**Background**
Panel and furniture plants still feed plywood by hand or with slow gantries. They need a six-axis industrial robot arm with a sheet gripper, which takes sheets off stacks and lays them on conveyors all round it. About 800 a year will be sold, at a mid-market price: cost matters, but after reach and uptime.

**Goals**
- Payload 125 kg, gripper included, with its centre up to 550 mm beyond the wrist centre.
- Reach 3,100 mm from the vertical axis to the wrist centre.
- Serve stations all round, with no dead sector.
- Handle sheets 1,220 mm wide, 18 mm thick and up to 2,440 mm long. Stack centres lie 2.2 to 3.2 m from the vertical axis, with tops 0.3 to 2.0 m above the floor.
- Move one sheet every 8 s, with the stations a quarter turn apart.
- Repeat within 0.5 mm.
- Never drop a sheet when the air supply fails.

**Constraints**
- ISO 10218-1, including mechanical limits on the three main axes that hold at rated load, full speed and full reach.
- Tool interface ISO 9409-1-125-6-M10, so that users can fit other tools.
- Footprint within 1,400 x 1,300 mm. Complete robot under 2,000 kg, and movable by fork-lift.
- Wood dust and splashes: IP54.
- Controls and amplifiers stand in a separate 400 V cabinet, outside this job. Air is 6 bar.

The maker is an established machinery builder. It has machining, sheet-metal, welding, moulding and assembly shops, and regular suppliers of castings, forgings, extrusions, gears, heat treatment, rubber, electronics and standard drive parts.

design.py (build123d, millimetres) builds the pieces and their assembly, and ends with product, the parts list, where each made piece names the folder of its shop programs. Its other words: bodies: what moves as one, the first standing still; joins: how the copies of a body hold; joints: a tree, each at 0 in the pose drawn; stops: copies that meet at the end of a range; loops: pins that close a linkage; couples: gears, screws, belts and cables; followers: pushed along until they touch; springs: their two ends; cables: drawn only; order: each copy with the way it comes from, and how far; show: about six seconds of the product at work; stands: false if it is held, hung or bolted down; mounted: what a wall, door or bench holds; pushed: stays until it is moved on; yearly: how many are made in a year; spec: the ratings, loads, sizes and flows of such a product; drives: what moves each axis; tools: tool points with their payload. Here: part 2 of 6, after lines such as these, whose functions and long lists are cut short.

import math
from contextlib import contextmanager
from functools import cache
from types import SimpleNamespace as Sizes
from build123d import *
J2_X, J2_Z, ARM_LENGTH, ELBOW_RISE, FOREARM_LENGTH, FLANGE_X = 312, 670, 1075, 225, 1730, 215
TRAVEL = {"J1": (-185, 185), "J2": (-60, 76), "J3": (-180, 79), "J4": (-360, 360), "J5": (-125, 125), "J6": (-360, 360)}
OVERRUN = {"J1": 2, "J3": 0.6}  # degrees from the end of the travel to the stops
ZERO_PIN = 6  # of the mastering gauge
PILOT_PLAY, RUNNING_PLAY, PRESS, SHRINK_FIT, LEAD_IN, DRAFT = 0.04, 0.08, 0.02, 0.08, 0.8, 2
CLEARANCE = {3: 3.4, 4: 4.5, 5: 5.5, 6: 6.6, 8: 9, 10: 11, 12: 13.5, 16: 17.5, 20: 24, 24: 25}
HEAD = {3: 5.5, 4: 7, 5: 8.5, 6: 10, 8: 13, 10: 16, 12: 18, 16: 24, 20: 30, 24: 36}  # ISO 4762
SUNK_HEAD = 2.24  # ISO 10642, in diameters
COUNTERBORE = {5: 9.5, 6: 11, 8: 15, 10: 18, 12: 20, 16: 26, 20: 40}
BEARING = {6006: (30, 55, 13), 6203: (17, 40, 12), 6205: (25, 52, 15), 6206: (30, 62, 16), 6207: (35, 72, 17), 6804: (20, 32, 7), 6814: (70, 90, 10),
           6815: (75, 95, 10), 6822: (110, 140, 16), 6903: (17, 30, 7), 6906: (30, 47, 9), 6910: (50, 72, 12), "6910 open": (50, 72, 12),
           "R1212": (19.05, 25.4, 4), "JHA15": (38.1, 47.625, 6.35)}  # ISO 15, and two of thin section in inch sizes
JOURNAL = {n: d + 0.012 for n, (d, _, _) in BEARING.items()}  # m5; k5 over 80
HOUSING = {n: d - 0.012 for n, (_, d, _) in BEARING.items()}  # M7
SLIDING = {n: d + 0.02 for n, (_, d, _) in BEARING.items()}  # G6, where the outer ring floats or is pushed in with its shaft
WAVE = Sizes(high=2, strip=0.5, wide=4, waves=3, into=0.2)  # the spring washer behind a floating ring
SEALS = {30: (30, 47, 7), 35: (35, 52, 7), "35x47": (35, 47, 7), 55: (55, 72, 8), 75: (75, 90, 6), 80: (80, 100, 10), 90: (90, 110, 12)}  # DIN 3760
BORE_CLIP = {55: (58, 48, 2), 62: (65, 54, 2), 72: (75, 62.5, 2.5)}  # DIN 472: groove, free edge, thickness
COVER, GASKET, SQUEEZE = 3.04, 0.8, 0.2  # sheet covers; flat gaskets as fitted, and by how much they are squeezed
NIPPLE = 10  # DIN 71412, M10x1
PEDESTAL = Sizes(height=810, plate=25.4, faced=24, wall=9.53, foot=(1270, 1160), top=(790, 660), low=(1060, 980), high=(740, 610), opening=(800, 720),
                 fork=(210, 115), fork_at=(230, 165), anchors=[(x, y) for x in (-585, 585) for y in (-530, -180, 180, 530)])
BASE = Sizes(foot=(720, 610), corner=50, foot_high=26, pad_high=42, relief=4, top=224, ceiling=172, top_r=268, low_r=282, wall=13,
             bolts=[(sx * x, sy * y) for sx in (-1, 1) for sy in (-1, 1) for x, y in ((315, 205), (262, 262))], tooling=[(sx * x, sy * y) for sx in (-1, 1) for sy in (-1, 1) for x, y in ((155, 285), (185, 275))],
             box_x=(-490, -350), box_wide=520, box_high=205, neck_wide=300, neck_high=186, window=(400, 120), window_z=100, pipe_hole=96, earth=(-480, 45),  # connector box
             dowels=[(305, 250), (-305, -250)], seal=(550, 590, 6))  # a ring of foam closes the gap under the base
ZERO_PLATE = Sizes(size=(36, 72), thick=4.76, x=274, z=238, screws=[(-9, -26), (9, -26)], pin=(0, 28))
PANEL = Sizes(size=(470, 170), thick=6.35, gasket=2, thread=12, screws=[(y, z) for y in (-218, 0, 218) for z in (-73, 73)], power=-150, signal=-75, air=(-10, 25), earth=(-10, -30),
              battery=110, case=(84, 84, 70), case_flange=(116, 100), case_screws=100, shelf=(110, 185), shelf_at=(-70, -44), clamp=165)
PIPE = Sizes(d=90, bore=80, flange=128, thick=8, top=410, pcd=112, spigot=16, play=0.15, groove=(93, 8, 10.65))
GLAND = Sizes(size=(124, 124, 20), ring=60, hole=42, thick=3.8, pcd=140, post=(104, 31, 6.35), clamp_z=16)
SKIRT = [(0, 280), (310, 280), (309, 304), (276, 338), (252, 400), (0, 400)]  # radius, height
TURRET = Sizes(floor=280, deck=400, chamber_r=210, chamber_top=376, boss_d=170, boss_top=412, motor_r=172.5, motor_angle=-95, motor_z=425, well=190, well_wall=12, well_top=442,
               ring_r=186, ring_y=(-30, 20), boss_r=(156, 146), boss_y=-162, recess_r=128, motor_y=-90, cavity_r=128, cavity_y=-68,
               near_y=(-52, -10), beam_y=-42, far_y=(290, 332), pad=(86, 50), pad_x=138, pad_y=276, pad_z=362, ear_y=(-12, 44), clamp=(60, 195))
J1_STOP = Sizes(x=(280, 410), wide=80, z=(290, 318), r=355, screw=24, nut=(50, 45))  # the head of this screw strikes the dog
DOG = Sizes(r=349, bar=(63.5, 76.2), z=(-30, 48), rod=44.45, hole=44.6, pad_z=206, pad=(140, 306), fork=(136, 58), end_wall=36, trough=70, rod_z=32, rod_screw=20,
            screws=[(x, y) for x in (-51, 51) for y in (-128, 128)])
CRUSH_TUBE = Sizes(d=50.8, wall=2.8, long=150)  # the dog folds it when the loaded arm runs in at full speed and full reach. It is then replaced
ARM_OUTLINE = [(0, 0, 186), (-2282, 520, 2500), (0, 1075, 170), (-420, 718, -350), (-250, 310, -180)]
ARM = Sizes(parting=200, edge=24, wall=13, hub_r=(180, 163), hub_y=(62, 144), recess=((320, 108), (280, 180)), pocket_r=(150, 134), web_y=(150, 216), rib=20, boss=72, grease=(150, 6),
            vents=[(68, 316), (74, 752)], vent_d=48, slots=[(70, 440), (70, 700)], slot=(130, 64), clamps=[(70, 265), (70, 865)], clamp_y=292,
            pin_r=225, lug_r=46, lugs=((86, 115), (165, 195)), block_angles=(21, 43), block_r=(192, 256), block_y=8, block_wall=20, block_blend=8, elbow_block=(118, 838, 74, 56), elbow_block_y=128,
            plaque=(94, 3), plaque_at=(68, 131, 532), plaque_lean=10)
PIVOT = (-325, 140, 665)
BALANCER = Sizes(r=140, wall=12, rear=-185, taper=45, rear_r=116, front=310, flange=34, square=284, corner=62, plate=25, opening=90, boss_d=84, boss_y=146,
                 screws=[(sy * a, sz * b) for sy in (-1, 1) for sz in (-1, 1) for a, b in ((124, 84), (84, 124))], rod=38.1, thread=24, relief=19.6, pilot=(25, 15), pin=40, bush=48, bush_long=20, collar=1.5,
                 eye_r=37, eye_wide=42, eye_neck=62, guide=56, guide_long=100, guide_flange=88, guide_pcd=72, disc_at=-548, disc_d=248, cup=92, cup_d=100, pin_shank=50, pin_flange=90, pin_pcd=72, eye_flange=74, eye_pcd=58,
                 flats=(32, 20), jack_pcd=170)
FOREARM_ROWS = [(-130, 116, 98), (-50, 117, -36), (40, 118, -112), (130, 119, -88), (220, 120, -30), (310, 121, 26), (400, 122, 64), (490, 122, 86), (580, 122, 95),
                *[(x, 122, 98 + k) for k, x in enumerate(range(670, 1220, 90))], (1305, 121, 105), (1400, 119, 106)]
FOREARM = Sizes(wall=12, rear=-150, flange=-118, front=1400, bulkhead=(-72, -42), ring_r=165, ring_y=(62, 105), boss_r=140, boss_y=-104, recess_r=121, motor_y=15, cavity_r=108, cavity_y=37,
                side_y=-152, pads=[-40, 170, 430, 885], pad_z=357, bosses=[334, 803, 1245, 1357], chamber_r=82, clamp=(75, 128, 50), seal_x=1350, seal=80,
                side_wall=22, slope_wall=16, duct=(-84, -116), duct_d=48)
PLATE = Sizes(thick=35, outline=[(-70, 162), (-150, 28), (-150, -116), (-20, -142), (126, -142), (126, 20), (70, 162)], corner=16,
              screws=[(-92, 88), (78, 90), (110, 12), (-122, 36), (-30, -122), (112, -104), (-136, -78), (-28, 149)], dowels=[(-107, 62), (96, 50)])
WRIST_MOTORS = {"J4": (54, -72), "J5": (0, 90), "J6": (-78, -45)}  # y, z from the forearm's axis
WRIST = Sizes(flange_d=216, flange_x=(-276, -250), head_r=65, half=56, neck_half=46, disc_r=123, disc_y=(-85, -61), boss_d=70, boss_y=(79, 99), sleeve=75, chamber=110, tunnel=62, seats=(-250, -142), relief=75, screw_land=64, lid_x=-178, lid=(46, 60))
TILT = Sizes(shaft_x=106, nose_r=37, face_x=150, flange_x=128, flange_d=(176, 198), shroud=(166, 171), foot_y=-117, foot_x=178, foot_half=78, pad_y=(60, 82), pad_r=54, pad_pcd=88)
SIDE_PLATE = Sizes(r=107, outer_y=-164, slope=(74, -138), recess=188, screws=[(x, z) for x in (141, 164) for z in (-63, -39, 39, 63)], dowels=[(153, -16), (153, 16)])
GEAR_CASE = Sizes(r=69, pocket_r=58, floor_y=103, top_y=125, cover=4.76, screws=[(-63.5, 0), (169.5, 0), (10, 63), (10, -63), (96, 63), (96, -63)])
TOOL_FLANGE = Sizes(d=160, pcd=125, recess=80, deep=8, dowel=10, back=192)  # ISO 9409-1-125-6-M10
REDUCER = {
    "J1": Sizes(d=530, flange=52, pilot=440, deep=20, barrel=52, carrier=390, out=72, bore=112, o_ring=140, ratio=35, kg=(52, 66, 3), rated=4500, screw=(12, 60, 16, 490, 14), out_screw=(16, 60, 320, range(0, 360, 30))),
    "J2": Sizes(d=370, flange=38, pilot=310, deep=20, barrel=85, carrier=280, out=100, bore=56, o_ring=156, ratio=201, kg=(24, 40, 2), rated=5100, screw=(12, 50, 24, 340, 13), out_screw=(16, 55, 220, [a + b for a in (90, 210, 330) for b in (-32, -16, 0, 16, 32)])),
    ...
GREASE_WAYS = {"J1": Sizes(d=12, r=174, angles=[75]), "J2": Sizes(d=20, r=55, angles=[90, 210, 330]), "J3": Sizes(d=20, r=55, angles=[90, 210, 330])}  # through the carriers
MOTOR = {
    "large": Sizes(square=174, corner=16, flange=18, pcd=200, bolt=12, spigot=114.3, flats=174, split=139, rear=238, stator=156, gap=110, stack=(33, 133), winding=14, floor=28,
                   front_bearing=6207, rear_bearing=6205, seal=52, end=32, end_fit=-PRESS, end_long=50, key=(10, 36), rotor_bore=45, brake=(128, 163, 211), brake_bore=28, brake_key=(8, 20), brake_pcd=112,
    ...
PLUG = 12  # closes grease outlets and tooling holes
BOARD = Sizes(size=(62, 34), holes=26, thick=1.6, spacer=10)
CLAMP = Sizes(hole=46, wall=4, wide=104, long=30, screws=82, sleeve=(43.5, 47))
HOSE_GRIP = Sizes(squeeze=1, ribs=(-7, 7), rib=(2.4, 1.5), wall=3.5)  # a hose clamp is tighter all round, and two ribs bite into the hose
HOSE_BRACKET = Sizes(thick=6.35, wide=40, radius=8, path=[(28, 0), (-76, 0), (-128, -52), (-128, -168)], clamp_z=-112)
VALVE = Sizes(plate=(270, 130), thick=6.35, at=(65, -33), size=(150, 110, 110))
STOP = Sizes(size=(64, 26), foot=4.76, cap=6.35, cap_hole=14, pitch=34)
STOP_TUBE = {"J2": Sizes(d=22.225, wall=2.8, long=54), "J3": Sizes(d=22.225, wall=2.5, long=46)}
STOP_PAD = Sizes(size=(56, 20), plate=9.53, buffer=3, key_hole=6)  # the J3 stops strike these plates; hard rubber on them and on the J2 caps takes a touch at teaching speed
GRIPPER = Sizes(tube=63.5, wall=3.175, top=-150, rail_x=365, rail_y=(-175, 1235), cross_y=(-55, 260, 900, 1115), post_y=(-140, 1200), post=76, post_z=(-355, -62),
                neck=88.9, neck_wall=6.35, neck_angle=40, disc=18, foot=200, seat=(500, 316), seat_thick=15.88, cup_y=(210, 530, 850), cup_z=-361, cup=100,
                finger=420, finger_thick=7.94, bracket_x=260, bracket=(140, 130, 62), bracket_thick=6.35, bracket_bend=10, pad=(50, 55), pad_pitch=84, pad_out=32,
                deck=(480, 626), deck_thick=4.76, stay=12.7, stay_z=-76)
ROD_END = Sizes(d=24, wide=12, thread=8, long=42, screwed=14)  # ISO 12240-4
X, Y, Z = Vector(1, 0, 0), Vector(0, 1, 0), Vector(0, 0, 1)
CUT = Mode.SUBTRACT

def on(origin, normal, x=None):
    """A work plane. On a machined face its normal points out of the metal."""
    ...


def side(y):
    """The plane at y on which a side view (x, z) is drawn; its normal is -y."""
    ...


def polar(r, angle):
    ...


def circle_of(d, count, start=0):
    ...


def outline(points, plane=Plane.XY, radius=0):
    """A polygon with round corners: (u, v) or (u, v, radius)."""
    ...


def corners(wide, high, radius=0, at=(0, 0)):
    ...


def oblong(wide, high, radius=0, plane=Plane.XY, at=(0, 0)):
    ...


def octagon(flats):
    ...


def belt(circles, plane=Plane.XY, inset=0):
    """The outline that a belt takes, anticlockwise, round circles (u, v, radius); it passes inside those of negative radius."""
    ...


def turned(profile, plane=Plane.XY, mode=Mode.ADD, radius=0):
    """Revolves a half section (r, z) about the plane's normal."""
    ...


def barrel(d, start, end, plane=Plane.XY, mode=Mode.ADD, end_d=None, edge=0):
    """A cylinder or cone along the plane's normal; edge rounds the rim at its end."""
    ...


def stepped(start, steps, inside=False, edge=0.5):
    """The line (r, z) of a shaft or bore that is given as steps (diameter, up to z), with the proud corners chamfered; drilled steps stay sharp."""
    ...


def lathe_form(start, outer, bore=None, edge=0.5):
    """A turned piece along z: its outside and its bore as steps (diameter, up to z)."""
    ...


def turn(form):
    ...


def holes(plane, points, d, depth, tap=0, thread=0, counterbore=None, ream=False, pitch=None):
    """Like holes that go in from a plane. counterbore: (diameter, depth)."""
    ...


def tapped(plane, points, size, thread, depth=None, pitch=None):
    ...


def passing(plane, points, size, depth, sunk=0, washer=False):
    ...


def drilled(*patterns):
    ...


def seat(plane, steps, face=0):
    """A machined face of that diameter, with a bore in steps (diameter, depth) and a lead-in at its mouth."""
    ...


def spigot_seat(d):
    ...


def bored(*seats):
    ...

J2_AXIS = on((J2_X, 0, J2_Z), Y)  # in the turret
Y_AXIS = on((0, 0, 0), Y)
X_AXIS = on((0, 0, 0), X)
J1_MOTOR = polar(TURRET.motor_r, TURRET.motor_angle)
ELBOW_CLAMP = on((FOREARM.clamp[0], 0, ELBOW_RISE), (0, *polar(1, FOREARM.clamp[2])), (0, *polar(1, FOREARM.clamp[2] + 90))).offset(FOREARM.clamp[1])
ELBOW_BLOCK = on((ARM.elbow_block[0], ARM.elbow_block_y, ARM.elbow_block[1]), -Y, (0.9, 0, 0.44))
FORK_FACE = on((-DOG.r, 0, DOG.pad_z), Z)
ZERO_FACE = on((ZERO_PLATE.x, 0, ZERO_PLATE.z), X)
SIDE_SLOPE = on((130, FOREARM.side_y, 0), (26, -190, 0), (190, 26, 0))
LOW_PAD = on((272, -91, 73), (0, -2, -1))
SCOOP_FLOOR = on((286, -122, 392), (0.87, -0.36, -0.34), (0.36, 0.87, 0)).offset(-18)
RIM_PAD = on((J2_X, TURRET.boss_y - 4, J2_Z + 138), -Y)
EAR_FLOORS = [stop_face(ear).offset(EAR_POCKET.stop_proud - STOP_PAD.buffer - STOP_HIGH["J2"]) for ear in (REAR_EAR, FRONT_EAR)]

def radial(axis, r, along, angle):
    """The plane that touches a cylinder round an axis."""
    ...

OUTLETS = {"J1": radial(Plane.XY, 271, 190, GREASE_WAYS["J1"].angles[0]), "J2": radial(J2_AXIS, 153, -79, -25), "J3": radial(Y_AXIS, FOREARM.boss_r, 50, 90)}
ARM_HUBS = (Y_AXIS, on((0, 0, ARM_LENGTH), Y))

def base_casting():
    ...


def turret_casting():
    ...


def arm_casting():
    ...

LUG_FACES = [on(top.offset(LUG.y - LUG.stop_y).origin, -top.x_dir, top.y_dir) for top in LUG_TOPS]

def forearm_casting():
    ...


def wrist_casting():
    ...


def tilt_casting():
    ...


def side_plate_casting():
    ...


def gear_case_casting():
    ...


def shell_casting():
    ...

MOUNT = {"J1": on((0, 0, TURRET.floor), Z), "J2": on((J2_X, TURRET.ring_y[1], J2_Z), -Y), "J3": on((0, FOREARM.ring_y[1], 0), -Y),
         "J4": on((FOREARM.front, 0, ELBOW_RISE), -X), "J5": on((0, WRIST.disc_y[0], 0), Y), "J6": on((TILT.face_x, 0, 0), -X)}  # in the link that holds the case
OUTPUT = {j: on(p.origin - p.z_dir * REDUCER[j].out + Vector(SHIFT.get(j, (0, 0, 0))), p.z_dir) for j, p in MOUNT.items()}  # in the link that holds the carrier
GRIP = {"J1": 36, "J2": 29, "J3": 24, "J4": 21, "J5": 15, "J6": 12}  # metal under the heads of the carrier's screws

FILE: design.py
DOWEL = {"J1": (12, 15), "J2": (12, 30), "J3": (12, 30), "J4": (8, 0), "J5": (8, 60), "J6": (6, 0)}  # size, angle
DOWEL_SLOT = Sizes(play=0.02, end_room=1, lead_in=0.5)  # a spigot or a first dowel centres a joint; the dowel that clocks it goes into a slot
MOTOR_FACE = {"J1": on((*J1_MOTOR, TURRET.motor_z), Z, -X), "J2": on((J2_X, TURRET.motor_y, J2_Z), -Y, -X), "J3": on((0, FOREARM.motor_y, 0), -Y, -X),
              **{j: on((FOREARM.rear - PLATE.thick, y, ELBOW_RISE + z), -X, -Y if j == "J5" else -Z) for j, (y, z) in WRIST_MOTORS.items()}}


def from_behind(plane, points, thick):
    """The same points as seen on the far side of a wall."""
    return on(plane.origin - plane.z_dir * thick, -plane.z_dir, plane.x_dir), [(u, -v) for u, v in points]


def case_points(j):
    _, _, count, pcd, _ = REDUCER[j].screw
    return circle_of(pcd, count, 180 / count)


def output_points(j):
    return [polar(REDUCER[j].out_screw[2] / 2, a) for a in REDUCER[j].out_screw[3]]


def grease_points(j):
    return [polar(GREASE_WAYS[j].r, a) for a in GREASE_WAYS[j].angles]


def dowel_point(j):
    return polar(REDUCER[j].out_screw[2] / 2, DOWEL[j][1])


def case_threads(j, depth=None):
    r = REDUCER[j]
    size, long, _, _, sunk = r.screw
    return tapped(*from_behind(MOUNT[j], case_points(j), 0), size, long + sunk - r.flange + 3, depth)


def case_seat(j, more=(), face=0):
    r = REDUCER[j]
    return seat(from_behind(MOUNT[j], [], 0)[0], [(spigot_seat(r.pilot), r.deep + 1), *more], face or r.d + 2)


def output_holes(j, sunk, washer=False):
    return passing(*from_behind(OUTPUT[j], output_points(j), GRIP[j] + sunk), REDUCER[j].out_screw[0], GRIP[j] + sunk, sunk, washer)


def dowel_slot(face, d, at, toward=(0, 0)):
    """A blind slot that points at the spigot or dowel which centres the joint; it lies along its plane's x."""
    s, middle = DOWEL_SLOT, face.from_local_coords(at)
    return Sizes(plane=on(middle, face.z_dir, middle - face.from_local_coords(toward)), wide=d + s.play, long=d + s.play + 2 * s.end_room, deep=d + s.end_room, lead_in=s.lead_in)


def output_slot(j):
    return dowel_slot(OUTPUT[j], DOWEL[j][0], dowel_point(j))


def cut_slots(*slots):
    for s in slots:
        with BuildSketch(s.plane) as mouth:
            SlotOverall(s.long + 2 * s.lead_in, s.wide + 2 * s.lead_in)
        with BuildSketch(s.plane.offset(-s.lead_in)) as slot:
            SlotOverall(s.long, s.wide)
        extrude(slot.sketch, s.lead_in - s.deep, mode=CUT)
        extrude(mouth.sketch, -s.lead_in, taper=45, mode=CUT)


def output_seat(j, deep, more=(), face=0):
    return seat(OUTPUT[j].offset(deep), [(spigot_seat(REDUCER[j].carrier), deep), *more], face)


def motor_points(size):
    return circle_of(MOTOR[size].pcd, 4, 45)


def nipple_hole(plane, depth):
    return tapped(plane, [(0, 0)], NIPPLE, 9, depth, pitch=1)


def plug_hole(plane, depth):
    return tapped(plane, [(0, 0)], PLUG, 16, depth)


def zero_hole(axis, r, along, angle):
    # With an axis at zero (J1 at 90) a gauge's two pins enter a hole in each of its links, and the encoder is set
    return holes(radial(axis, r, along, angle), [(0, 0)], ZERO_PIN, 8, ream=True)


def clamp_points(at):
    return [(at[0] - CLAMP.screws / 2, at[1]), (at[0] + CLAMP.screws / 2, at[1])]


def machined(casting, work):
    add(casting)
    bored(*work.seats.values())
    drilled(*work.holes.values())


PANEL_FACE = on((BASE.box_x[0], 0, BASE.window_z), -X, -Y)
PIPE_FACE = on((0, 0, BASE.ceiling + 3), -Z)
PAD_SCREWS, STOP_SCREWS = [(-16, 0), (16, 0)], [(-STOP.pitch / 2, 0), (STOP.pitch / 2, 0)]
ELBOW_STOPS = [Plane(ELBOW_BLOCK.location * Rot(0, 0, turn_by) * Pos(0, ARM.elbow_block[2] / 2) * Rot(DRAFT - 90, 0, 0) * Pos(0, STOP_PAD.size[1] / 2)) for turn_by in (-90, 90)]
GLAND_FACE, GLAND_SCREWS = Plane.XY.offset(TURRET.boss_top), circle_of(GLAND.pcd, 4, 45)
SIDE_SOCKET = tapped(on((-25, FOREARM.side_y, 215), -Y), [(0, 0)], 20, FOREARM.side_wall + 4, FOREARM.side_wall + 5, pitch=1.5)
PIN_FACES = [on((PIVOT[0], TURRET.near_y[0], PIVOT[2]), -Y), on((PIVOT[0], TURRET.far_y[1], PIVOT[2]), Y)]
EYE_FACE = on((-ARM.pin_r, ARM.lugs[1][1], 0), Y)
PIN_SCREWS, EYE_SCREWS = circle_of(BALANCER.pin_pcd, 4, 45), circle_of(BALANCER.eye_pcd, 4, 45)
FOREARM_TOP = Plane.XY.offset(FOREARM.pad_z)
FOREARM_REAR = on((FOREARM.rear, 0, ELBOW_RISE), X)
VALVE_SCREWS = [(x, y) for x in FOREARM.pads[:2] for y in (-16, 16)]
SWITCH_AT = (66, 165)
CROSS_AXIS = on((TILT.shaft_x, TILT.pad_y[1], 0), Y)
CASE_SCREWS = circle_of(TILT.pad_pcd, 4, 45)
LID_FACE = on((WRIST.lid_x, 0, WRIST.neck_half + 4), Z)
LID_SCREWS = [(0, -22), (0, 22)]
CLIP_GROOVE = Sizes(d=BORE_CLIP[55][0], y=(85.05, 87.2))
BULKHEAD_HOLES = circle_of(132, 8, 22.5)
WHEEL_ROOM_X = (FOREARM.rear + FOREARM.flange) / 2
NIPPLES = {"turret": on((120, 150, TURRET.deck), Z), "forearm": on((FOREARM.bosses[-1], 0, FOREARM.pad_z), Z), "tilt": on((0, SIDE_PLATE.outer_y, 0), -Y),
           "wheels": on((WHEEL_ROOM_X, 0, ELBOW_RISE + PLATE.outline[0][1]), Z)}
HUB_NIPPLES = [on((0, y, z + 60), Y) for y, z in zip(ARM.web_y, (0, ARM_LENGTH))]

BASE_WORK = Sizes(
    seats={"reducer": output_seat("J1", 16, [(BASE.pipe_hole, BASE.top - BASE.ceiling)], 2 * BASE.top_r), "pipe": seat(PIPE_FACE.offset(3), [(PIPE.flange + 0.2, 3)], 380)},
    holes={"tooling": holes(Plane.XY.offset(BASE.foot_high), BASE.tooling, 8, BASE.foot_high), "carrier": output_holes("J1", 0),
           "feet": passing(Plane.XY.offset(BASE.pad_high), BASE.bolts, 20, BASE.pad_high, 2), "panel": tapped(PANEL_FACE, PANEL.screws, 6, 13),
           "pipe": tapped(PIPE_FACE, circle_of(PIPE.pcd, 4, 45), 6, 14), "fork": tapped(FORK_FACE, DOG.screws, 16, 25), "earth": tapped(Plane.XY.offset(BASE.box_high), [BASE.earth], 6, 13),
           "foot dowels": holes(*from_behind(Plane.XY, BASE.dowels, 0), 12, 15, ream=True), "zero plate": tapped(ZERO_FACE, ZERO_PLATE.screws, 6, 13),
           "grease way": holes(OUTPUT["J1"], grease_points("J1"), GREASE_WAYS["J1"].d, 20, counterbore=(20, 1.5)), "outlet": plug_hole(OUTLETS["J1"], 97)})

TURRET_WORK = Sizes(
    seats={"J1 reducer": case_seat("J1"),
           "centre bearing": seat(on((0, 0, TURRET.chamber_top), -Z), [(HOUSING[6822], BEARING[6822][2]), (128, 19), (SEALS[PIPE.d][1], 31.3), (100, TURRET.boss_top - TURRET.chamber_top)]),
           "J1 motor": seat(MOTOR_FACE["J1"], [(spigot_seat(MOTOR["large"].spigot), 10), (76, TURRET.motor_z - TURRET.chamber_top + 4)]),
           "J2 reducer": case_seat("J2"), "J2 motor": seat(MOTOR_FACE["J2"], [(spigot_seat(MOTOR["large"].spigot), TURRET.cavity_y - TURRET.motor_y)], 236),
           "near pivot": seat(PIN_FACES[0], [(BALANCER.pin_shank, 42)], BALANCER.pin_flange + 2), "far pivot": seat(PIN_FACES[1], [(BALANCER.pin_shank, 42)], BALANCER.pin_flange + 2)},
    holes={"tooling": holes(Plane.XY.offset(TURRET.floor).rotated((180, 0, 0)), [polar(292, a) for a in (-14, -22, -30, -38, -46, -76, -84, 76, 132, 146, 160)], 9, 56),
           "near cheek": holes(PIN_FACES[0], [(135, 5), (49, -137)], 12, 43),
           "equipment": tapped(PIN_FACES[1], [(u, v) for u in (175, 215) for v in (155, 195)], 10, 20, 43),
           "drains": tapped(Plane.XY.offset(TURRET.deck), [(-90, 110), (160, 80), (-168, -112)], PLUG, 29, 30),
           "J1 case": case_threads("J1"), "J2 case": case_threads("J2", 52), "J1 motor": tapped(MOTOR_FACE["J1"], motor_points("large"), 12, 20),
           "J2 motor": tapped(MOTOR_FACE["J2"], motor_points("large"), 12, 26, 28),
           "near pivot": tapped(PIN_FACES[0], PIN_SCREWS, 6, 16), "far pivot": tapped(PIN_FACES[1], PIN_SCREWS, 6, 16),
           "near pads": tapped(on((0, -TURRET.pad_y, TURRET.pad_z), -Y), [(s * TURRET.pad_x + k, 0) for s in (-1, 1) for k in (-24, 0, 24)], 10, 18),
           "far pads": tapped(on((0, TURRET.pad_y, TURRET.pad_z), Y), [(TURRET.pad_x + k, 0) for k in (-24, 0, 24)], 10, 18),
           **{f"{name} stop": tapped(plane, STOP_SCREWS, 6, 12) for name, plane in zip(("rear", "front"), EAR_FLOORS)},
           "clamp": tapped(Plane.XY.offset(TURRET.deck), clamp_points(TURRET.clamp), 6, 12),
           "J1 stop": passing(on((J1_STOP.r, 0, J1_STOP.z[0]), -Z), [(0, 0)], J1_STOP.screw, J1_STOP.z[1] - J1_STOP.z[0] + 1), "nipple": nipple_hole(NIPPLES["turret"], 26),
           "pinion port": plug_hole(on((J1_MOTOR[0], -280, 404), -Y), 72), "outlet": plug_hole(OUTLETS["J2"], 47), "grease way": holes(J2_AXIS.offset(TURRET.cavity_y), [polar(109, -25)], 8, 11),
           "gland": tapped(GLAND_FACE, GLAND_SCREWS, 5, 11), "rim pad": tapped(RIM_PAD, PAD_SCREWS, 6, 12),
           "scoop": holes(SCOOP_FLOOR, [(22, 12)], 22, 42), "post": tapped(PIN_FACES[0], [(138, 62), (166, 62)], 6, 12),
           "J1 zero": zero_hole(Plane.XY, SKIRT[1][0], 290, -90), "J2 zero": zero_hole(J2_AXIS, TURRET.ring_r, -5, -90)})
ARM_WORK = Sizes(
    seats={j: output_seat(j, OUTPUT[j].origin.Y - y) for j, (_, y) in zip(("J2", "J3"), ARM.recess)},
    holes={"J2": output_holes("J2", 1), "J3": output_holes("J3", 1), "eye": tapped(EYE_FACE, EYE_SCREWS, 6, 16),
           "clamps": tapped(*from_behind(side(ARM.clamp_y), [p for at in ARM.clamps for p in clamp_points(at)], 0), 6, 12),
           "J2 nipple": nipple_hole(HUB_NIPPLES[0], 31), "J3 nipple": nipple_hole(HUB_NIPPLES[1], 26),
           "J2 zero": zero_hole(ARM_HUBS[0], ARM.hub_r[0], 72, -90), "J3 zero": zero_hole(ARM_HUBS[1], ARM_OUTLINE[2][2], 185, 180),
           **{f"{name} stop": tapped(plane, STOP_SCREWS, 6, 15) for name, plane in zip(("front", "rear"), ELBOW_STOPS)},
           **{f"{j} drains": tapped(plane, [(-52, 90), (52, 90)], PLUG, 29, 30) for j, plane in zip(("J2", "J3"), HUB_NIPPLES)}})
ARM_WORK.seats["eye"] = seat(EYE_FACE, [(BALANCER.pin, ARM.lugs[1][1] - ARM.lugs[0][0])])
FOREARM_WORK = Sizes(
    seats={"J3 reducer": case_seat("J3", face=2 * FOREARM.ring_r), "J3 motor": seat(MOTOR_FACE["J3"], [(spigot_seat(MOTOR["large"].spigot), FOREARM.cavity_y - FOREARM.motor_y)], 232),
           "J4 reducer": case_seat("J4", face=2 * FOREARM_ROWS[-1][1] - 1),
           "seal": seat(on((FOREARM.seal_x, 0, ELBOW_RISE), X), [SEALS[FOREARM.seal][1:], (88, 18)]),
           "bearing": seat(on((FOREARM.bulkhead[0], 0, ELBOW_RISE), -X), [SEALS[FOREARM.seal][1:], (HOUSING[6815], 22), (86, FOREARM.bulkhead[1] - FOREARM.bulkhead[0])])},
    holes={"J3 case": case_threads("J3", 45), "J4 case": case_threads("J4"), "J3 motor": tapped(MOTOR_FACE["J3"], motor_points("large"), 12, 26, 28),
           "plate": tapped(*from_behind(FOREARM_REAR, PLATE.screws, 0), 8, 17), "dowels": holes(*from_behind(FOREARM_REAR, PLATE.dowels, 0), 8, 11, ream=True),
           "pads": tapped(FOREARM_TOP, [(x, y) for x in FOREARM.pads for y in (-16, 16)], 6, 13), "bosses": tapped(FOREARM_TOP, [(x, 0) for x in FOREARM.bosses[:-1]], 10, 12),
           "side": tapped(side(FOREARM.side_y), [(-62, 250), (-46, 250), (4, 250), (20, 250), (-62, 126), (-46, 126), (SWITCH_AT[0] - 26, SWITCH_AT[1]), (SWITCH_AT[0] + 26, SWITCH_AT[1])], 6, 14),
           "slope": tapped(SIDE_SLOPE, [(u, z) for u in (18, 138) for z in (150, 259)], 8, 9, 11), "low pad": tapped(LOW_PAD, [(u, v) for u, v, _ in corners(18, 26)], 5, 6, 8), "socket": SIDE_SOCKET,
           "J3 zero": zero_hole(Y_AXIS, FOREARM.ring_r, 84, 180), "J4 zero": zero_hole(MOUNT["J4"], 120, 12, 0), "J3 drain": plug_hole(OUTLETS["J3"], 36),
           "tooling": tapped(on((FOREARM.bulkhead[0], 0, ELBOW_RISE), -X), BULKHEAD_HOLES, PLUG, 16, 31),
           "front tooling": tapped(on((FOREARM.seal_x, 0, ELBOW_RISE), X), BULKHEAD_HOLES, PLUG, 22, 23),
           **{f"{name} stop": tapped(plane, STOP_SCREWS, 6, 12) for name, plane in zip(("rear", "front"), LUG_FACES)},
           "clamp": tapped(ELBOW_CLAMP, clamp_points((0, 0)), 6, 12), "J4 nipple": nipple_hole(NIPPLES["forearm"], 54), "wheel nipple": nipple_hole(NIPPLES["wheels"], 36),
           "J4 drain": plug_hole(on((FOREARM.seal_x + 15, 0, FOREARM_ROWS[-2][2]), -Z), 42),
           "wheel drain": plug_hole(on((WHEEL_ROOM_X, PLATE.outline[4][0], ELBOW_RISE + WRIST_MOTORS["J4"][1]), Y), 44)})
PLATE_WORK = Sizes(
    seats={**{j: seat(MOTOR_FACE[j], [(spigot_seat(MOTOR["small"].spigot), 10), (82, PLATE.thick)]) for j in WRIST_MOTORS}, "bearing": seat(FOREARM_REAR, [(SLIDING[6906], 11 + WAVE.high), (39, 16)])},
    holes={"screws": passing(*from_behind(FOREARM_REAR, PLATE.screws, PLATE.thick), 8, PLATE.thick, 9), "dowel": holes(FOREARM_REAR, PLATE.dowels[1:], 8, 11, ream=True),
           **{j: tapped(MOTOR_FACE[j], motor_points("small"), 8, 20) for j in WRIST_MOTORS}})
PLATE_SLOT = dowel_slot(FOREARM_REAR, PLATE_WORK.holes["dowel"].d, *PLATE.dowels)
CROSS_BORE = [(HOUSING[6006], WRIST.boss_y[1] - 44), (50, WRIST.boss_y[1] - 40)]
WRIST_WORK = Sizes(
    seats={"J4 carrier": output_seat("J4", 4, [(SLIDING[6910], 146)], WRIST.flange_d), "J5 reducer": case_seat("J5"), "cross shaft": seat(Y_AXIS.offset(WRIST.boss_y[1]), CROSS_BORE)},
    holes={"J4": output_holes("J4", 0), "J5 case": case_threads("J5", 26), "lid": tapped(LID_FACE, LID_SCREWS, 5, 10), "filler": holes(LID_FACE, [(0, 0)], 20, 17),
           "drain": plug_hole(radial(Y_AXIS, WRIST.head_r, 0, 90), 17), "J4 zero": zero_hole(X_AXIS, WRIST.flange_d / 2, -268, 0), "J5 zero": zero_hole(Y_AXIS, WRIST.disc_r, -75, 90)})
TILT_WORK = Sizes(
    seats={"J6 reducer": case_seat("J6", [(54, TILT.face_x - TILT.shaft_x)]), "cross shaft": seat(CROSS_AXIS.offset(WRIST.boss_y[1] - TILT.pad_y[1]), [CROSS_BORE[0], (50, WRIST.boss_y[1] + 30)])},
    holes={"J6 case": case_threads("J6"), "side plate": tapped(side(TILT.foot_y), SIDE_PLATE.screws, 10, 26), "dowels": holes(side(TILT.foot_y), SIDE_PLATE.dowels, 12, 15, ream=True),
           "gear case": tapped(CROSS_AXIS, CASE_SCREWS, 6, 14), "zero": zero_hole(X_AXIS, TILT.flange_d[1] / 2, 160, -60),
           **{name: tapped(on((TILT.shaft_x, -8, way * TILT.nose_r), Z * way), [(0, 0)], PLUG, 17, 18) for name, way in (("filler", 1), ("drain", -1))}})
SIDE_PLATE_FOOT, SIDE_PLATE_DOWELS = from_behind(side(TILT.foot_y), SIDE_PLATE.dowels, 0)
SIDE_PLATE_WORK = Sizes(
    seats={"carrier": output_seat("J5", 4)},
    holes={"carrier": output_holes("J5", 12, washer=True), "foot": passing(side(SIDE_PLATE.outer_y), SIDE_PLATE.screws, 10, 47, 32, washer=True),
           "dowel": holes(SIDE_PLATE_FOOT, SIDE_PLATE_DOWELS[1:], 12, 15, ream=True), "nipple": nipple_hole(NIPPLES["tilt"], 28), "zero": zero_hole(Y_AXIS, SIDE_PLATE.r, -142, 90)})
SIDE_PLATE_SLOT = dowel_slot(SIDE_PLATE_FOOT, SIDE_PLATE_WORK.holes["dowel"].d, *SIDE_PLATE_DOWELS)
CASE_PORTS = [on((TILT.shaft_x / 2, (GEAR_CASE.floor_y + GEAR_CASE.top_y) / 2, way * GEAR_CASE.r), Z * way) for way in (-1, 1)]  # each side of the mesh
CASE_FLOOR = GEAR_CASE.floor_y - TILT.pad_y[1]
GEAR_CASE_WORK = Sizes(
    seats={"bearing": seat(side(TILT.pad_y[1]), [(HOUSING[6814], WRIST.boss_y[1] - TILT.pad_y[1]), (82, CASE_FLOOR)]), "pilot": seat(on(CROSS_AXIS.origin, -Y), [(WRIST.boss_d + PILOT_PLAY, CASE_FLOOR)])},
    holes={"screws": passing(CROSS_AXIS.offset(CASE_FLOOR), CASE_SCREWS, 6, CASE_FLOOR, CASE_FLOOR - 8), "cover": tapped(Y_AXIS.offset(GEAR_CASE.top_y), GEAR_CASE.screws, 5, 13),
           "nipple": nipple_hole(CASE_PORTS[0], 15), "drain": plug_hole(CASE_PORTS[1], 17)})
SHELL_REAR = on((BALANCER.rear, 0, 0), -X)
COVER_SCREWS = circle_of(BALANCER.opening + 26, 4, 45)
SHELL_WORK = Sizes(
    seats={"front": seat(X_AXIS.offset(BALANCER.front), [(2 * (BALANCER.r - BALANCER.wall) + 4, 6)]),
           **{name: seat(on((0, way * BALANCER.boss_y, 0), Y * way), [(BALANCER.bush, 25)], BALANCER.boss_d) for name, way in (("near", -1), ("far", 1))}},
    holes={"front": tapped(X_AXIS.offset(BALANCER.front), BALANCER.screws, 12, 23), "rear": tapped(SHELL_REAR, COVER_SCREWS, 6, 17, 18),
           "jacks": tapped(SHELL_REAR, circle_of(BALANCER.jack_pcd, 2), PLUG, 18, 19)})  # two long screws here push the disc, and hold the rod out while the eye is pinned or freed


def bearing_boss(axis, start):
    """The machined boss round a cross shaft."""
    turned([(0, start), (JOURNAL[6814] / 2, start), *stepped(start, [(JOURNAL[6814], WRIST.boss_y[1])])[2:], (0, WRIST.boss_y[1])], axis)


def make_base():
    with BuildPart() as base:
        machined(base_casting(), BASE_WORK)
        cut_slots(output_slot("J1"))
    return base.part


def make_turret():
    with BuildPart() as turret:
        machined(turret_casting(), TURRET_WORK)
    return turret.part


def make_lower_arm():
    with BuildPart() as arm:
        machined(arm_casting(), ARM_WORK)
        cut_slots(output_slot("J2"), output_slot("J3"))
    return arm.part


def make_forearm():
    with BuildPart() as forearm:
        machined(forearm_casting(), FOREARM_WORK)
    return forearm.part


@cache
def plate_casting():
    with BuildPart() as casting:
        extrude(outline(PLATE.outline, FOREARM_REAR, PLATE.corner), PLATE.thick, dir=-X, taper=1.2)
    return casting.part


def make_motor_plate():
    with BuildPart() as plate:
        machined(plate_casting(), PLATE_WORK)
        cut_slots(PLATE_SLOT)
    return plate.part


def make_wrist_body():
    with BuildPart() as body:
        bearing_boss(Y_AXIS, WRIST.boss_y[0])
        machined(wrist_casting(), WRIST_WORK)
        cut_slots(output_slot("J4"))
        barrel(CLIP_GROOVE.d, *CLIP_GROOVE.y, Y_AXIS, CUT)
        turned([(WRIST.screw_land, 0), (WRIST.flange_d, 0), (WRIST.flange_d, 4), (WRIST.screw_land, 4)], WRIST_WORK.holes["J4"].plane, CUT)
    return body.part


def make_tilting_housing():
    axis = on((TILT.shaft_x, 0, 0), Y)
    with BuildPart() as housing:
        bearing_boss(axis, TILT.pad_y[1])
        machined(tilt_casting(), TILT_WORK)
        barrel(CLIP_GROOVE.d, *CLIP_GROOVE.y, axis, CUT)
    return housing.part


def make_side_plate():
    with BuildPart() as plate:
        machined(side_plate_casting(), SIDE_PLATE_WORK)
        cut_slots(output_slot("J5"), SIDE_PLATE_SLOT)
    return plate.part


def make_gear_case():
    with BuildPart() as case:
        machined(gear_case_casting(), GEAR_CASE_WORK)
    return case.part


def make_balancer_shell():
    with BuildPart() as shell:
        machined(shell_casting(), SHELL_WORK)
    return shell.part


# ================================================================ Flat and bent pieces
def pierce(thick, *patterns):
    """Round holes through a sheet: (diameter, points) for each size."""
    with BuildSketch() as rounds:
        for d, points in patterns:
            with Locations(*points):
                Circle(d / 2)
    extrude(rounds.sketch, thick, mode=CUT)


WALL_RISE = PEDESTAL.height - PEDESTAL.plate - PEDESTAL.faced
WALL_LEAN = [math.atan((low - high) / 2 / WALL_RISE) for low, high in zip(PEDESTAL.low, PEDESTAL.high)]
PEDESTAL_FACE = Plane.XY.offset(PEDESTAL.faced)  # milled flat after welding
PEDESTAL_THREADS = tapped(PEDESTAL_FACE, BASE.bolts, 20, PEDESTAL.faced + 6, PEDESTAL.faced + 7)
PEDESTAL_DOWELS = holes(PEDESTAL_FACE, BASE.dowels, 12, 15, ream=True)


def make_pedestal_foot():
    p = PEDESTAL
    with BuildPart() as foot:
        extrude(oblong(*p.foot, 25), p.plate)
        extrude(oblong(*p.opening, 80), p.plate, mode=CUT)
        pierce(p.plate, (40, p.anchors))
    return foot.part


def make_pedestal_top():
    p = PEDESTAL
    with BuildPart() as top:
        extrude(oblong(*p.top, 20), p.faced)
        drilled(PEDESTAL_THREADS, PEDESTAL_DOWELS)
    return top.part


def pedestal_wall(k, inset):
    """The wall that leans along x (k = 0) or y (k = 1), lying flat."""
    p = PEDESTAL
    long = (WALL_RISE - p.wall * math.sin(WALL_LEAN[k])) / math.cos(WALL_LEAN[k])
    low = p.low[1 - k] / 2 - inset
    high = low - long * math.cos(WALL_LEAN[k]) * math.tan(WALL_LEAN[1 - k])
    extrude(outline([(-low, 0), (low, 0), (high, long), (-high, long)]), p.wall)


def make_pedestal_end_wall():
    p = PEDESTAL
    with BuildPart() as wall:
        pedestal_wall(0, 0.4)
        for way in (-1, 1):  # fork-lift pockets
            extrude(oblong(*p.fork, 8, at=(way * p.fork_at[0], p.fork_at[1])), p.wall, mode=CUT)
    return wall.part


def make_pedestal_side_wall():
    with BuildPart() as wall:
        pedestal_wall(1, -20)
    return wall.part


PANEL_SOCKETS = {"power": (63, (PANEL.power, 0)), "signal": (32, (PANEL.signal, 0))}
CASE_EARS = [(PANEL.battery + way * PANEL.case_screws / 2, 0) for way in (-1, 1)]
BOARD_AT = (-96, 41)
BOARD_POINTS = [(-BOARD.holes, 0), (BOARD.holes, 0)]
PANEL_THREADS = [tapped(Plane.XY.offset(PANEL.thick), points, size, 10, 11) for size, points in ((5, CASE_EARS), (6, [PANEL.earth]), (3, [(BOARD_AT[0] + u, BOARD_AT[1]) for u, _ in BOARD_POINTS]))]


def make_connector_panel():
    p = PANEL
    with BuildPart() as panel:
        extrude(oblong(*p.size, 12), p.thick)
        extrude(oblong(p.case[0] + 1, p.case[1] + 1, 6, at=(p.battery, 0)), p.thick, mode=CUT)
        pierce(p.thick, (CLEARANCE[6], p.screws), (16.5, [p.air]), *[(d + 0.5, [at]) for d, at in PANEL_SOCKETS.values()])
        drilled(*PANEL_THREADS)
    return panel.part


SHELF_THREADS = tapped(Plane.XY.offset(PANEL.thick), clamp_points((0, PANEL.clamp)), 6, 10, 11)


def make_cable_shelf():
    with BuildPart() as shelf:
        extrude(outline([(u, v, 8 * (v > 0)) for u, v, _ in corners(*PANEL.shelf, at=(0, PANEL.shelf[1] / 2))]), PANEL.thick)
        drilled(SHELF_THREADS)
    return shelf.part


def gasket(fitted, rim, window, screw, points):
    return Sizes(thick=round(fitted / (1 - SQUEEZE), 1), rim=rim, window=window, d=CLEARANCE[screw], points=points)


def cut_gasket(g):
    with BuildPart() as sheet:
        extrude(outline(g.rim), g.thick)
        extrude(outline(g.window), g.thick, mode=CUT)
        pierce(g.thick, (g.d, g.points))
    return sheet.part


GASKETS = {
    "panel": gasket(PANEL.gasket, corners(*PANEL.size, 12), corners(*BASE.window, 20), 6, PANEL.screws),
    "case": gasket(GASKET, *(corners(TILT.shaft_x + 2 * r, 2 * r, r - 0.5, (TILT.shaft_x / 2, 0)) for r in (GEAR_CASE.r, GEAR_CASE.pocket_r)), 5, GEAR_CASE.screws),
    "battery": gasket(GASKET, corners(*PANEL.case_flange, 6), corners(PANEL.case[0] + 1, PANEL.case[1] + 1, 6), 5, [(u - PANEL.battery, v) for u, v in CASE_EARS]),
    "gland": gasket(GLAND.thick, corners(*GLAND.size), corners(GLAND.hole, GLAND.hole, GLAND.hole / 2 - 0.5), 5, GLAND_SCREWS),
    "lid": gasket(GASKET, corners(*WRIST.lid, 6), corners(22, 22, 8), 5, LID_SCREWS),
    **{size: gasket(GASKET, [(*p, 9) for p in octagon(m.flats)], [(*p, m.wire_r) for p in octagon(2 * m.wire_r + 9)], 4, circle_of(2 * m.cap_r, 4, 67.5)) for size, m in MOTOR.items()}}


def make_panel_gasket():
    return cut_gasket(GASKETS["panel"])


def make_case_gasket():
    return cut_gasket(GASKETS["case"])


def make_lid_gasket():
    return cut_gasket(GASKETS["lid"])


def make_battery_gasket():
    return cut_gasket(GASKETS["battery"])


def make_pipe_grommet():
    return cut_gasket(GASKETS["gland"])


def make_gland_ring():
    with BuildPart() as ring:
        extrude(oblong(*GLAND.size), COVER)
        pierce(COVER, (GLAND.ring, [(0, 0)]), (CLEARANCE[5], GLAND_SCREWS))
    return ring.part


POST_THREADS = tapped(Plane.XY.offset(GLAND.post[2]), clamp_points((0, GLAND.clamp_z)), 6, 10, 11)


def make_gland_post():
    wide, high, thick = GLAND.post
    with BuildPart() as post:
        extrude(outline([(u, v, 5 * (v > 0)) for u, v, _ in corners(wide, high, at=(0, high / 2))]), thick)
        drilled(POST_THREADS)
    return post.part


ZERO_PLATE_HOLE = holes(Plane.XY.offset(ZERO_PLATE.thick), [ZERO_PLATE.pin], ZERO_PIN, ZERO_PLATE.thick + 2, ream=True)


def make_zero_plate():
    z = ZERO_PLATE
    with BuildPart() as plate:
        extrude(oblong(*z.size, 3), z.thick)
        pierce(z.thick, (CLEARANCE[6], z.screws))
        drilled(ZERO_PLATE_HOLE)
    return plate.part


def make_large_cap_gasket():
    return cut_gasket(GASKETS["large"])


def make_small_cap_gasket():
    return cut_gasket(GASKETS["small"])


def make_gear_case_cover():
    g = GEAR_CASE
    with BuildPart() as cover:
        extrude(belt([(0, 0, g.r + 2), (TILT.shaft_x, 0, g.r + 2)]), g.cover)
        pierce(g.cover, (CLEARANCE[5], g.screws))
    return cover.part


def make_balancer_cover():
    with BuildPart() as cover:
        barrel(BALANCER.opening + 50, 0, COVER)
        pierce(COVER, (CLEARANCE[6], COVER_SCREWS))
    return cover.part


def make_wrist_lid():
    with BuildPart() as lid:
        extrude(oblong(*WRIST.lid, 6), COVER)
        pierce(COVER, (CLEARANCE[5], LID_SCREWS))
    return lid.part


ISLAND_SCREWS = [(u, v) for u in (-83, 83) for v in (-40, 40)]
VALVE_THREADS = tapped(Plane.XY.offset(VALVE.thick), [(VALVE.at[0] + u, VALVE.at[1] + v) for u, v in ISLAND_SCREWS], 6, 10, 11)

def make_valve_plate():
    with BuildPart() as plate:
        extrude(oblong(*VALVE.plate, 10, at=VALVE.at), VALVE.thick)
        pierce(VALVE.thick, (CLEARANCE[6], VALVE_SCREWS))
        drilled(VALVE_THREADS)
    return plate.part


def bent_strip(path, thick, radius, wide):
    """A strip along x whose inner face follows a path (y, z) that turns only to the left."""
    points = [Vector(*p) for p in path]
    outs = [(b - a).normalized().rotate(Axis.Z, -90) for a, b in zip(points, points[1:])]
    far = [p + (m + n) * (thick / (1 + m.dot(n))) for p, m, n in zip(points, outs[:1] + outs, outs + outs[-1:])]
    bends = [0, *[1] * (len(path) - 2), 0]
    section = [(p.X, p.Y, b * (radius + thick)) for p, b in zip(far, bends)] + [(p.X, p.Y, b * radius) for p, b in zip(points, bends)][::-1]
    extrude(outline(section, Plane.YZ), wide / 2, both=True)


HOSE_FACE = on((0, HOSE_BRACKET.path[-1][0] - HOSE_BRACKET.thick, HOSE_BRACKET.clamp_z), -Y, Z)
HOSE_BRACKET_HOLES = [passing(Plane.XY.offset(HOSE_BRACKET.thick), [(0, -16), (0, 16)], 6, 8), tapped(HOSE_FACE, clamp_points((0, 0)), 6, 10, 11)]
PAD_BRACKET_PATH = [(0, 0), (0, -GRIPPER.bracket[1]), (GRIPPER.bracket[2], -GRIPPER.bracket[1])]
PAD_HOLES = passing(on((0, GRIPPER.pad_out, -GRIPPER.bracket[1] - GRIPPER.bracket_thick), -Z), [(way * GRIPPER.pad_pitch / 2, 0) for way in (-1, 1)], 8, 8)


def make_hose_bracket():
    h = HOSE_BRACKET
    with BuildPart() as bracket:
        bent_strip(h.path, h.thick, h.radius, h.wide)
        drilled(*HOSE_BRACKET_HOLES)
    return bracket.part


def make_pad_bracket():
    with BuildPart() as bracket:
        bent_strip(PAD_BRACKET_PATH, GRIPPER.bracket_thick, GRIPPER.bracket_bend, GRIPPER.bracket[0])
        drilled(PAD_HOLES)
    return bracket.part


CLAMP_HOLES = passing(Plane.XY.offset(CLAMP.wall), clamp_points((0, 0)), 6, CLAMP.wall + 1)


def clamp_body(over=CLAMP.wall):
    """over: how far the arch stands out from what it holds."""
    c, r = CLAMP, CLAMP.hole / 2 + over
    half = [(c.wide / 2, 0, 0), (c.wide / 2 - 0.1, c.wall, 1), (r + 1, c.wall, 2), (r, c.hole + over, r - 1)]
    with BuildPart() as body:
        extrude(outline(half + [(-x, z, k) for x, z, k in half[::-1]], Plane.XZ), c.long / 2, both=True)
        extrude(oblong(2 * c.wide, c.long), c.hole + over, taper=1, mode=Mode.INTERSECT)
    return body.part


def clamp_opening(y, inset=0):
    r, top = CLAMP.hole / 2 - inset, CLAMP.hole - inset
    return outline([(-r - 1, 0, 0), (r + 1, 0, 0), (r, top, r - 1), (-r, top, r - 1)], side(y))


def make_clamp():
    with BuildPart() as clamp:
        add(clamp_body())
        extrude(clamp_opening(0), CLAMP.long, both=True, mode=CUT)
        pierce(CLAMP.wall, (CLAMP_HOLES.d, CLAMP_HOLES.points))
    return clamp.part


def make_hose_clamp():
    wide, high = HOSE_GRIP.rib
    lining = [(-CLAMP.long, 0), *((y + u, rise) for y in HOSE_GRIP.ribs for u, rise in ((-wide / 2, 0), (0, high), (wide / 2, 0))), (CLAMP.long, 0)]
    with BuildPart() as clamp:
        add(clamp_body(HOSE_GRIP.wall - HOSE_GRIP.squeeze))
        loft([clamp_opening(y, HOSE_GRIP.squeeze + rise) for y, rise in lining], ruled=True, mode=CUT)
        pierce(CLAMP.wall, (CLAMP_HOLES.d, CLAMP_HOLES.points))
    return clamp.part


PAD_SINK = SUNK_HEAD * 6
STOP_PAD_HOLES, STOP_FOOT_HOLES = (passing(Plane.XY.offset(thick), STOP_SCREWS, 6, thick + 1) for thick in (STOP_PAD.plate, STOP.foot))
STOP_BUFFER = Sizes(thick=STOP_PAD.buffer, rim=corners(*STOP_PAD.size, 3), window=[], d=STOP_PAD.key_hole, points=STOP_SCREWS)


def countersunk_plate(size, h):
    with BuildPart() as plate:
        extrude(oblong(*size, 3), h.plane.origin.Z)
        drilled(h)
        for at in h.points:
            barrel(PAD_SINK, 0, (h.d - PAD_SINK) / 2, on(h.plane.from_local_coords(at), Z), CUT, h.d)
    return plate.part


def make_stop_pad():
    return countersunk_plate(STOP_PAD.size, STOP_PAD_HOLES)


def make_stop_foot():
    return countersunk_plate(STOP.size, STOP_FOOT_HOLES)


def make_stop_tube(j):
    t = STOP_TUBE[j]
    with BuildPart() as tube:
        barrel(t.d, 0, t.long)
        barrel(t.d - 2 * t.wall, 0, t.long, mode=CUT)
    return tube.part


def make_stop_cap():
    with BuildPart() as cap:
        extrude(oblong(*STOP.size, 3), STOP.cap)
        pierce(STOP.cap, (STOP.cap_hole, STOP_SCREWS))  # the foot's screws go in through the cap and the tubes
    return cap.part


def make_stop_buffer():
    with BuildPart() as buffer:
        extrude(outline(STOP_BUFFER.rim), STOP_BUFFER.thick)
        pierce(STOP_BUFFER.thick, (STOP_BUFFER.d, STOP_BUFFER.points))
    return buffer.part


DOG_TRAVEL = round(polar(J1_STOP.r, TRAVEL["J1"][1] + OVERRUN["J1"] - 180)[1] + (HEAD[J1_STOP.screw] + DOG.bar[1]) / 2)
FORK_GAP = 2 * (DOG_TRAVEL + CRUSH_TUBE.long) + DOG.bar[1]
FORK_LONG = FORK_GAP + 2 * DOG.end_wall
FORK_HOLES = {"screws": passing(Plane.XY.offset(DOG.fork[1]), DOG.screws, 16, DOG.fork[1] + 1, 24),
              **{name: holes(on((0, way * FORK_LONG / 2, DOG.rod_z), Y * way), [(0, 0)], DOG.rod_screw + 1, DOG.end_wall + 1) for name, way in (("near", -1), ("far", 1))}}
DOG_BORE = seat(side(-DOG.bar[1] / 2), [(DOG.hole, DOG.bar[1])])
STOP_ROD = lathe_form(-FORK_GAP / 2, [(DOG.rod, FORK_GAP / 2)])
STOP_ROD_THREADS = [tapped(on((0, 0, way * FORK_GAP / 2), Z * way), [(0, 0)], DOG.rod_screw, 34) for way in (-1, 1)]
CRUSH_TUBE_LOCK = tapped(on((CRUSH_TUBE.d / 2, 0, 12), X), [(0, 0)], 6, 7)  # at the end that does not fold
STOP_NUT = lathe_form(0, [J1_STOP.nut], edge=2)
STOP_NUT_HOLES = [tapped(on((0, 0, 0), -Z), [(0, 0)], J1_STOP.screw, J1_STOP.nut[1] + 6, J1_STOP.nut[1] + 7),
                  holes(on((J1_STOP.nut[0] / 2, 0, J1_STOP.nut[1] / 2), X), [(0, 0)], 6, 6)]  # for a pin spanner


def fork_body(stock=0):
    with BuildPart() as body:
        extrude(oblong(DOG.fork[0], FORK_LONG, 8), DOG.fork[1])
        extrude(oblong(DOG.trough, FORK_GAP - 2 * stock, 8), DOG.fork[1], mode=CUT)
    return body.part


def make_stop_fork():
    with BuildPart() as fork:
        add(fork_body())
        drilled(*FORK_HOLES.values())
    return fork.part


def make_stop_dog():
    with BuildPart() as dog:
        extrude(oblong(*DOG.bar, 0, Plane.XY.offset(DOG.z[0])), DOG.z[1] - DOG.z[0])
        bored(DOG_BORE)
    return dog.part


def make_stop_rod():
    with BuildPart() as rod:
        turn(STOP_ROD)
        drilled(*STOP_ROD_THREADS)
    return rod.part


def make_crush_tube():
    with BuildPart() as tube:
        barrel(CRUSH_TUBE.d, 0, CRUSH_TUBE.long)
        barrel(CRUSH_TUBE.d - 2 * CRUSH_TUBE.wall, 0, CRUSH_TUBE.long, mode=CUT)
        drilled(CRUSH_TUBE_LOCK)
    return tube.part


def make_stop_nut():
    with BuildPart() as nut:
        turn(STOP_NUT)
        drilled(*STOP_NUT_HOLES)
    return nut.part


def circuit_board():
    with BuildPart() as board:
        extrude(oblong(*BOARD.size), BOARD.thick)
        pierce(BOARD.thick, (3.2, BOARD_POINTS))
    return board.part


def make_encoder_board():
    return circuit_board()


def make_battery_board():
    return circuit_board()


# ================================================================ Gripper
NECK_WAY = Vector(0, *polar(1, -GRIPPER.neck_angle))
SEAT_TOP = GRIPPER.top + GRIPPER.seat_thick
NECK_LONG = (SEAT_TOP + GRIPPER.seat_thick) / NECK_WAY.Z  # disc, neck and foot are one steel weldment, screwed to the aluminium frame
FOOT_Y = round(NECK_LONG * NECK_WAY.Y)
FOOT_HOLES = passing(Plane.XY.offset(GRIPPER.seat_thick), [(x, y) for x in (-76, 76) for y in (-72, 0, 72)], 10, GRIPPER.seat_thick + 1)
FLANGE_SCREWS = circle_of(TOOL_FLANGE.pcd, 6, 30)
FLANGE_DOWEL = [(TOOL_FLANGE.pcd / 2, 0)]
SWING_SCREWS = [(-20, 0), (20, 0)]
RAIL_HOLES = [holes(Plane.XY.offset(GRIPPER.tube / 2), [(0, y) for y in GRIPPER.cup_y], 16.5, GRIPPER.tube + 1),
              *(holes(Plane.YZ.offset(GRIPPER.tube / 2), [(y + u, 0) for y in GRIPPER.post_y for u, _ in SWING_SCREWS], d, depth)
                for d, depth in ((COUNTERBORE[8], 2 * GRIPPER.wall), (CLEARANCE[8], GRIPPER.tube + 1)))]  # the screws' heads pass the inner wall
CROSS_LONG = 2 * GRIPPER.rail_x - GRIPPER.tube
DECK_Y = sum(GRIPPER.cross_y[1:3]) / 2
DECK_ISLANDS = [(-110, 170), (120, -90)]
DECK_SCREWS = [(x + u, y + v) for x, y in DECK_ISLANDS for u, v in ISLAND_SCREWS]
SEAT_Y = sum(GRIPPER.cross_y[:2]) / 2
HOSE_CLAMPS = [(-190, y) for y in (-112, -78)]
SEAT_THREADS = [tapped(Plane.XY.offset(GRIPPER.seat_thick), [p for at in HOSE_CLAMPS for p in clamp_points(at)], 6, 13, 18),
                tapped(Plane.XY.offset(GRIPPER.seat_thick), [(x, y + FOOT_Y - SEAT_Y) for x, y in FOOT_HOLES.points], 10, 20, 21)]
STAY_EYES = (GRIPPER.post_y[0] + SWING_SCREWS[1][0], GRIPPER.post_y[1] + SWING_SCREWS[0][0])
STAY_ENDS = [y + way * (ROD_END.long - ROD_END.screwed) for y, way in zip(STAY_EYES, (1, -1))]
STAY_THREADS = [tapped(on((0, y, 0), Y * way), [(0, 0)], ROD_END.thread, ROD_END.screwed + 4) for y, way in zip(STAY_ENDS, (-1, 1))]
FINGER_SCREWS = [(-16, 0), (16, 0)]
NECK_DISC = lathe_form(-6, [(TOOL_FLANGE.recess - PILOT_PLAY, 0), (TOOL_FLANGE.d, GRIPPER.disc)])
NECK_DISC_HOLES = [passing(Plane.XY.offset(GRIPPER.disc), FLANGE_SCREWS, 10, GRIPPER.disc + 1), holes(Plane.XY.offset(GRIPPER.disc), FLANGE_DOWEL, TOOL_FLANGE.dowel, GRIPPER.disc + 2, ream=True)]


def box_tube(plane, long):
    g = GRIPPER
    extrude(oblong(g.tube, g.tube, 2 * g.wall, plane), long)
    extrude(oblong(g.tube - 2 * g.wall, g.tube - 2 * g.wall, g.wall, plane), long, mode=CUT)


def make_gripper_rail():
    with BuildPart() as rail:
        box_tube(Y_AXIS.offset(GRIPPER.rail_y[0]), GRIPPER.rail_y[1] - GRIPPER.rail_y[0])
        drilled(*RAIL_HOLES)
    return rail.part


def make_gripper_cross_tube():
    with BuildPart() as tube:
        box_tube(X_AXIS.offset(-CROSS_LONG / 2), CROSS_LONG)
    return tube.part


def make_gripper_seat():
    with BuildPart() as plate:
        extrude(oblong(*GRIPPER.seat, 20), GRIPPER.seat_thick)
        drilled(*SEAT_THREADS)
    return plate.part


def make_gripper_foot():
    with BuildPart() as foot:
        extrude(oblong(GRIPPER.foot, GRIPPER.foot, 20), GRIPPER.seat_thick)
        drilled(FOOT_HOLES)
    return foot.part


def make_stay_rod():
    with BuildPart() as rod:
        barrel(GRIPPER.stay, *STAY_ENDS, Y_AXIS)
        drilled(*STAY_THREADS)
    return rod.part


def make_gripper_deck():
    with BuildPart() as deck:
        extrude(oblong(*GRIPPER.deck, 12), GRIPPER.deck_thick)
        pierce(GRIPPER.deck_thick, (CLEARANCE[6], DECK_SCREWS))
    return deck.part


def make_gripper_neck():
    g = GRIPPER
    with BuildPart() as neck:
        barrel(g.neck, g.disc, NECK_LONG + g.neck)
        barrel(g.neck - 2 * g.neck_wall, 0, NECK_LONG + g.neck, mode=CUT)
        split(bisect_by=Plane((0, 0, NECK_LONG), z_dir=(0, *polar(1, g.neck_angle))), keep=Keep.BOTTOM)
    return neck.part


def make_gripper_disc():
    with BuildPart() as disc:
        turn(NECK_DISC)
        drilled(*NECK_DISC_HOLES)
    return disc.part


def make_finger():
    g = GRIPPER
    with BuildPart() as finger:
        extrude(belt([(0, 0, 34), (g.finger - 20, 0, 20)]), g.finger_thick)
        pierce(g.finger_thick, (CLEARANCE[6], FINGER_SCREWS))
    return finger.part


# ================================================================ Turned pieces
CABLE_PIPE = lathe_form(-PIPE.thick, [(PIPE.flange, 0), (BASE.pipe_hole - PIPE.play, PIPE.spigot), (PIPE.d, PIPE.top - BASE.ceiling - 3)], [(PIPE.bore, PIPE.top - BASE.ceiling - 3)], 1.5)
CABLE_PIPE_HOLES = passing(on((0, 0, -PIPE.thick), -Z), circle_of(PIPE.pcd, 4, 45), 6, PIPE.thick + 1)
FLANGE = lathe_form(TOOL_FLANGE.back - FLANGE_X, [(TOOL_FLANGE.d, 0)], [(spigot_seat(REDUCER["J6"].carrier), OUTPUT["J6"].origin.X - FLANGE_X), (0, -TOOL_FLANGE.deep), (TOOL_FLANGE.recess, 0)])
FLANGE_HOLES = [tapped(Plane.XY, FLANGE_SCREWS, 10, 20, 24), holes(Plane.XY, FLANGE_DOWEL, TOOL_FLANGE.dowel, 13, ream=True), passing(Plane.XY, output_points("J6"), 6, 20, 7)]
FLANGE_SLOT = dowel_slot(on((0, 0, OUTPUT["J6"].origin.X - FLANGE_X), -Z), DOWEL["J6"][0], dowel_point("J6"))
FLANGE_ZERO = zero_hole(Plane.XY, TOOL_FLANGE.d / 2, -12, -60)
PIN_HEAD = 10
PIVOT_PIN = lathe_form(-65, [(BALANCER.pin - PILOT_PLAY, -44), (BALANCER.pin_shank - PILOT_PLAY, 0), (BALANCER.pin_flange, PIN_HEAD)], edge=1)
EYE_PIN = lathe_form(ARM.lugs[0][0] - ARM.lugs[1][1] + 1, [(BALANCER.pin - PILOT_PLAY, 0), (BALANCER.eye_flange, PIN_HEAD)], edge=1)
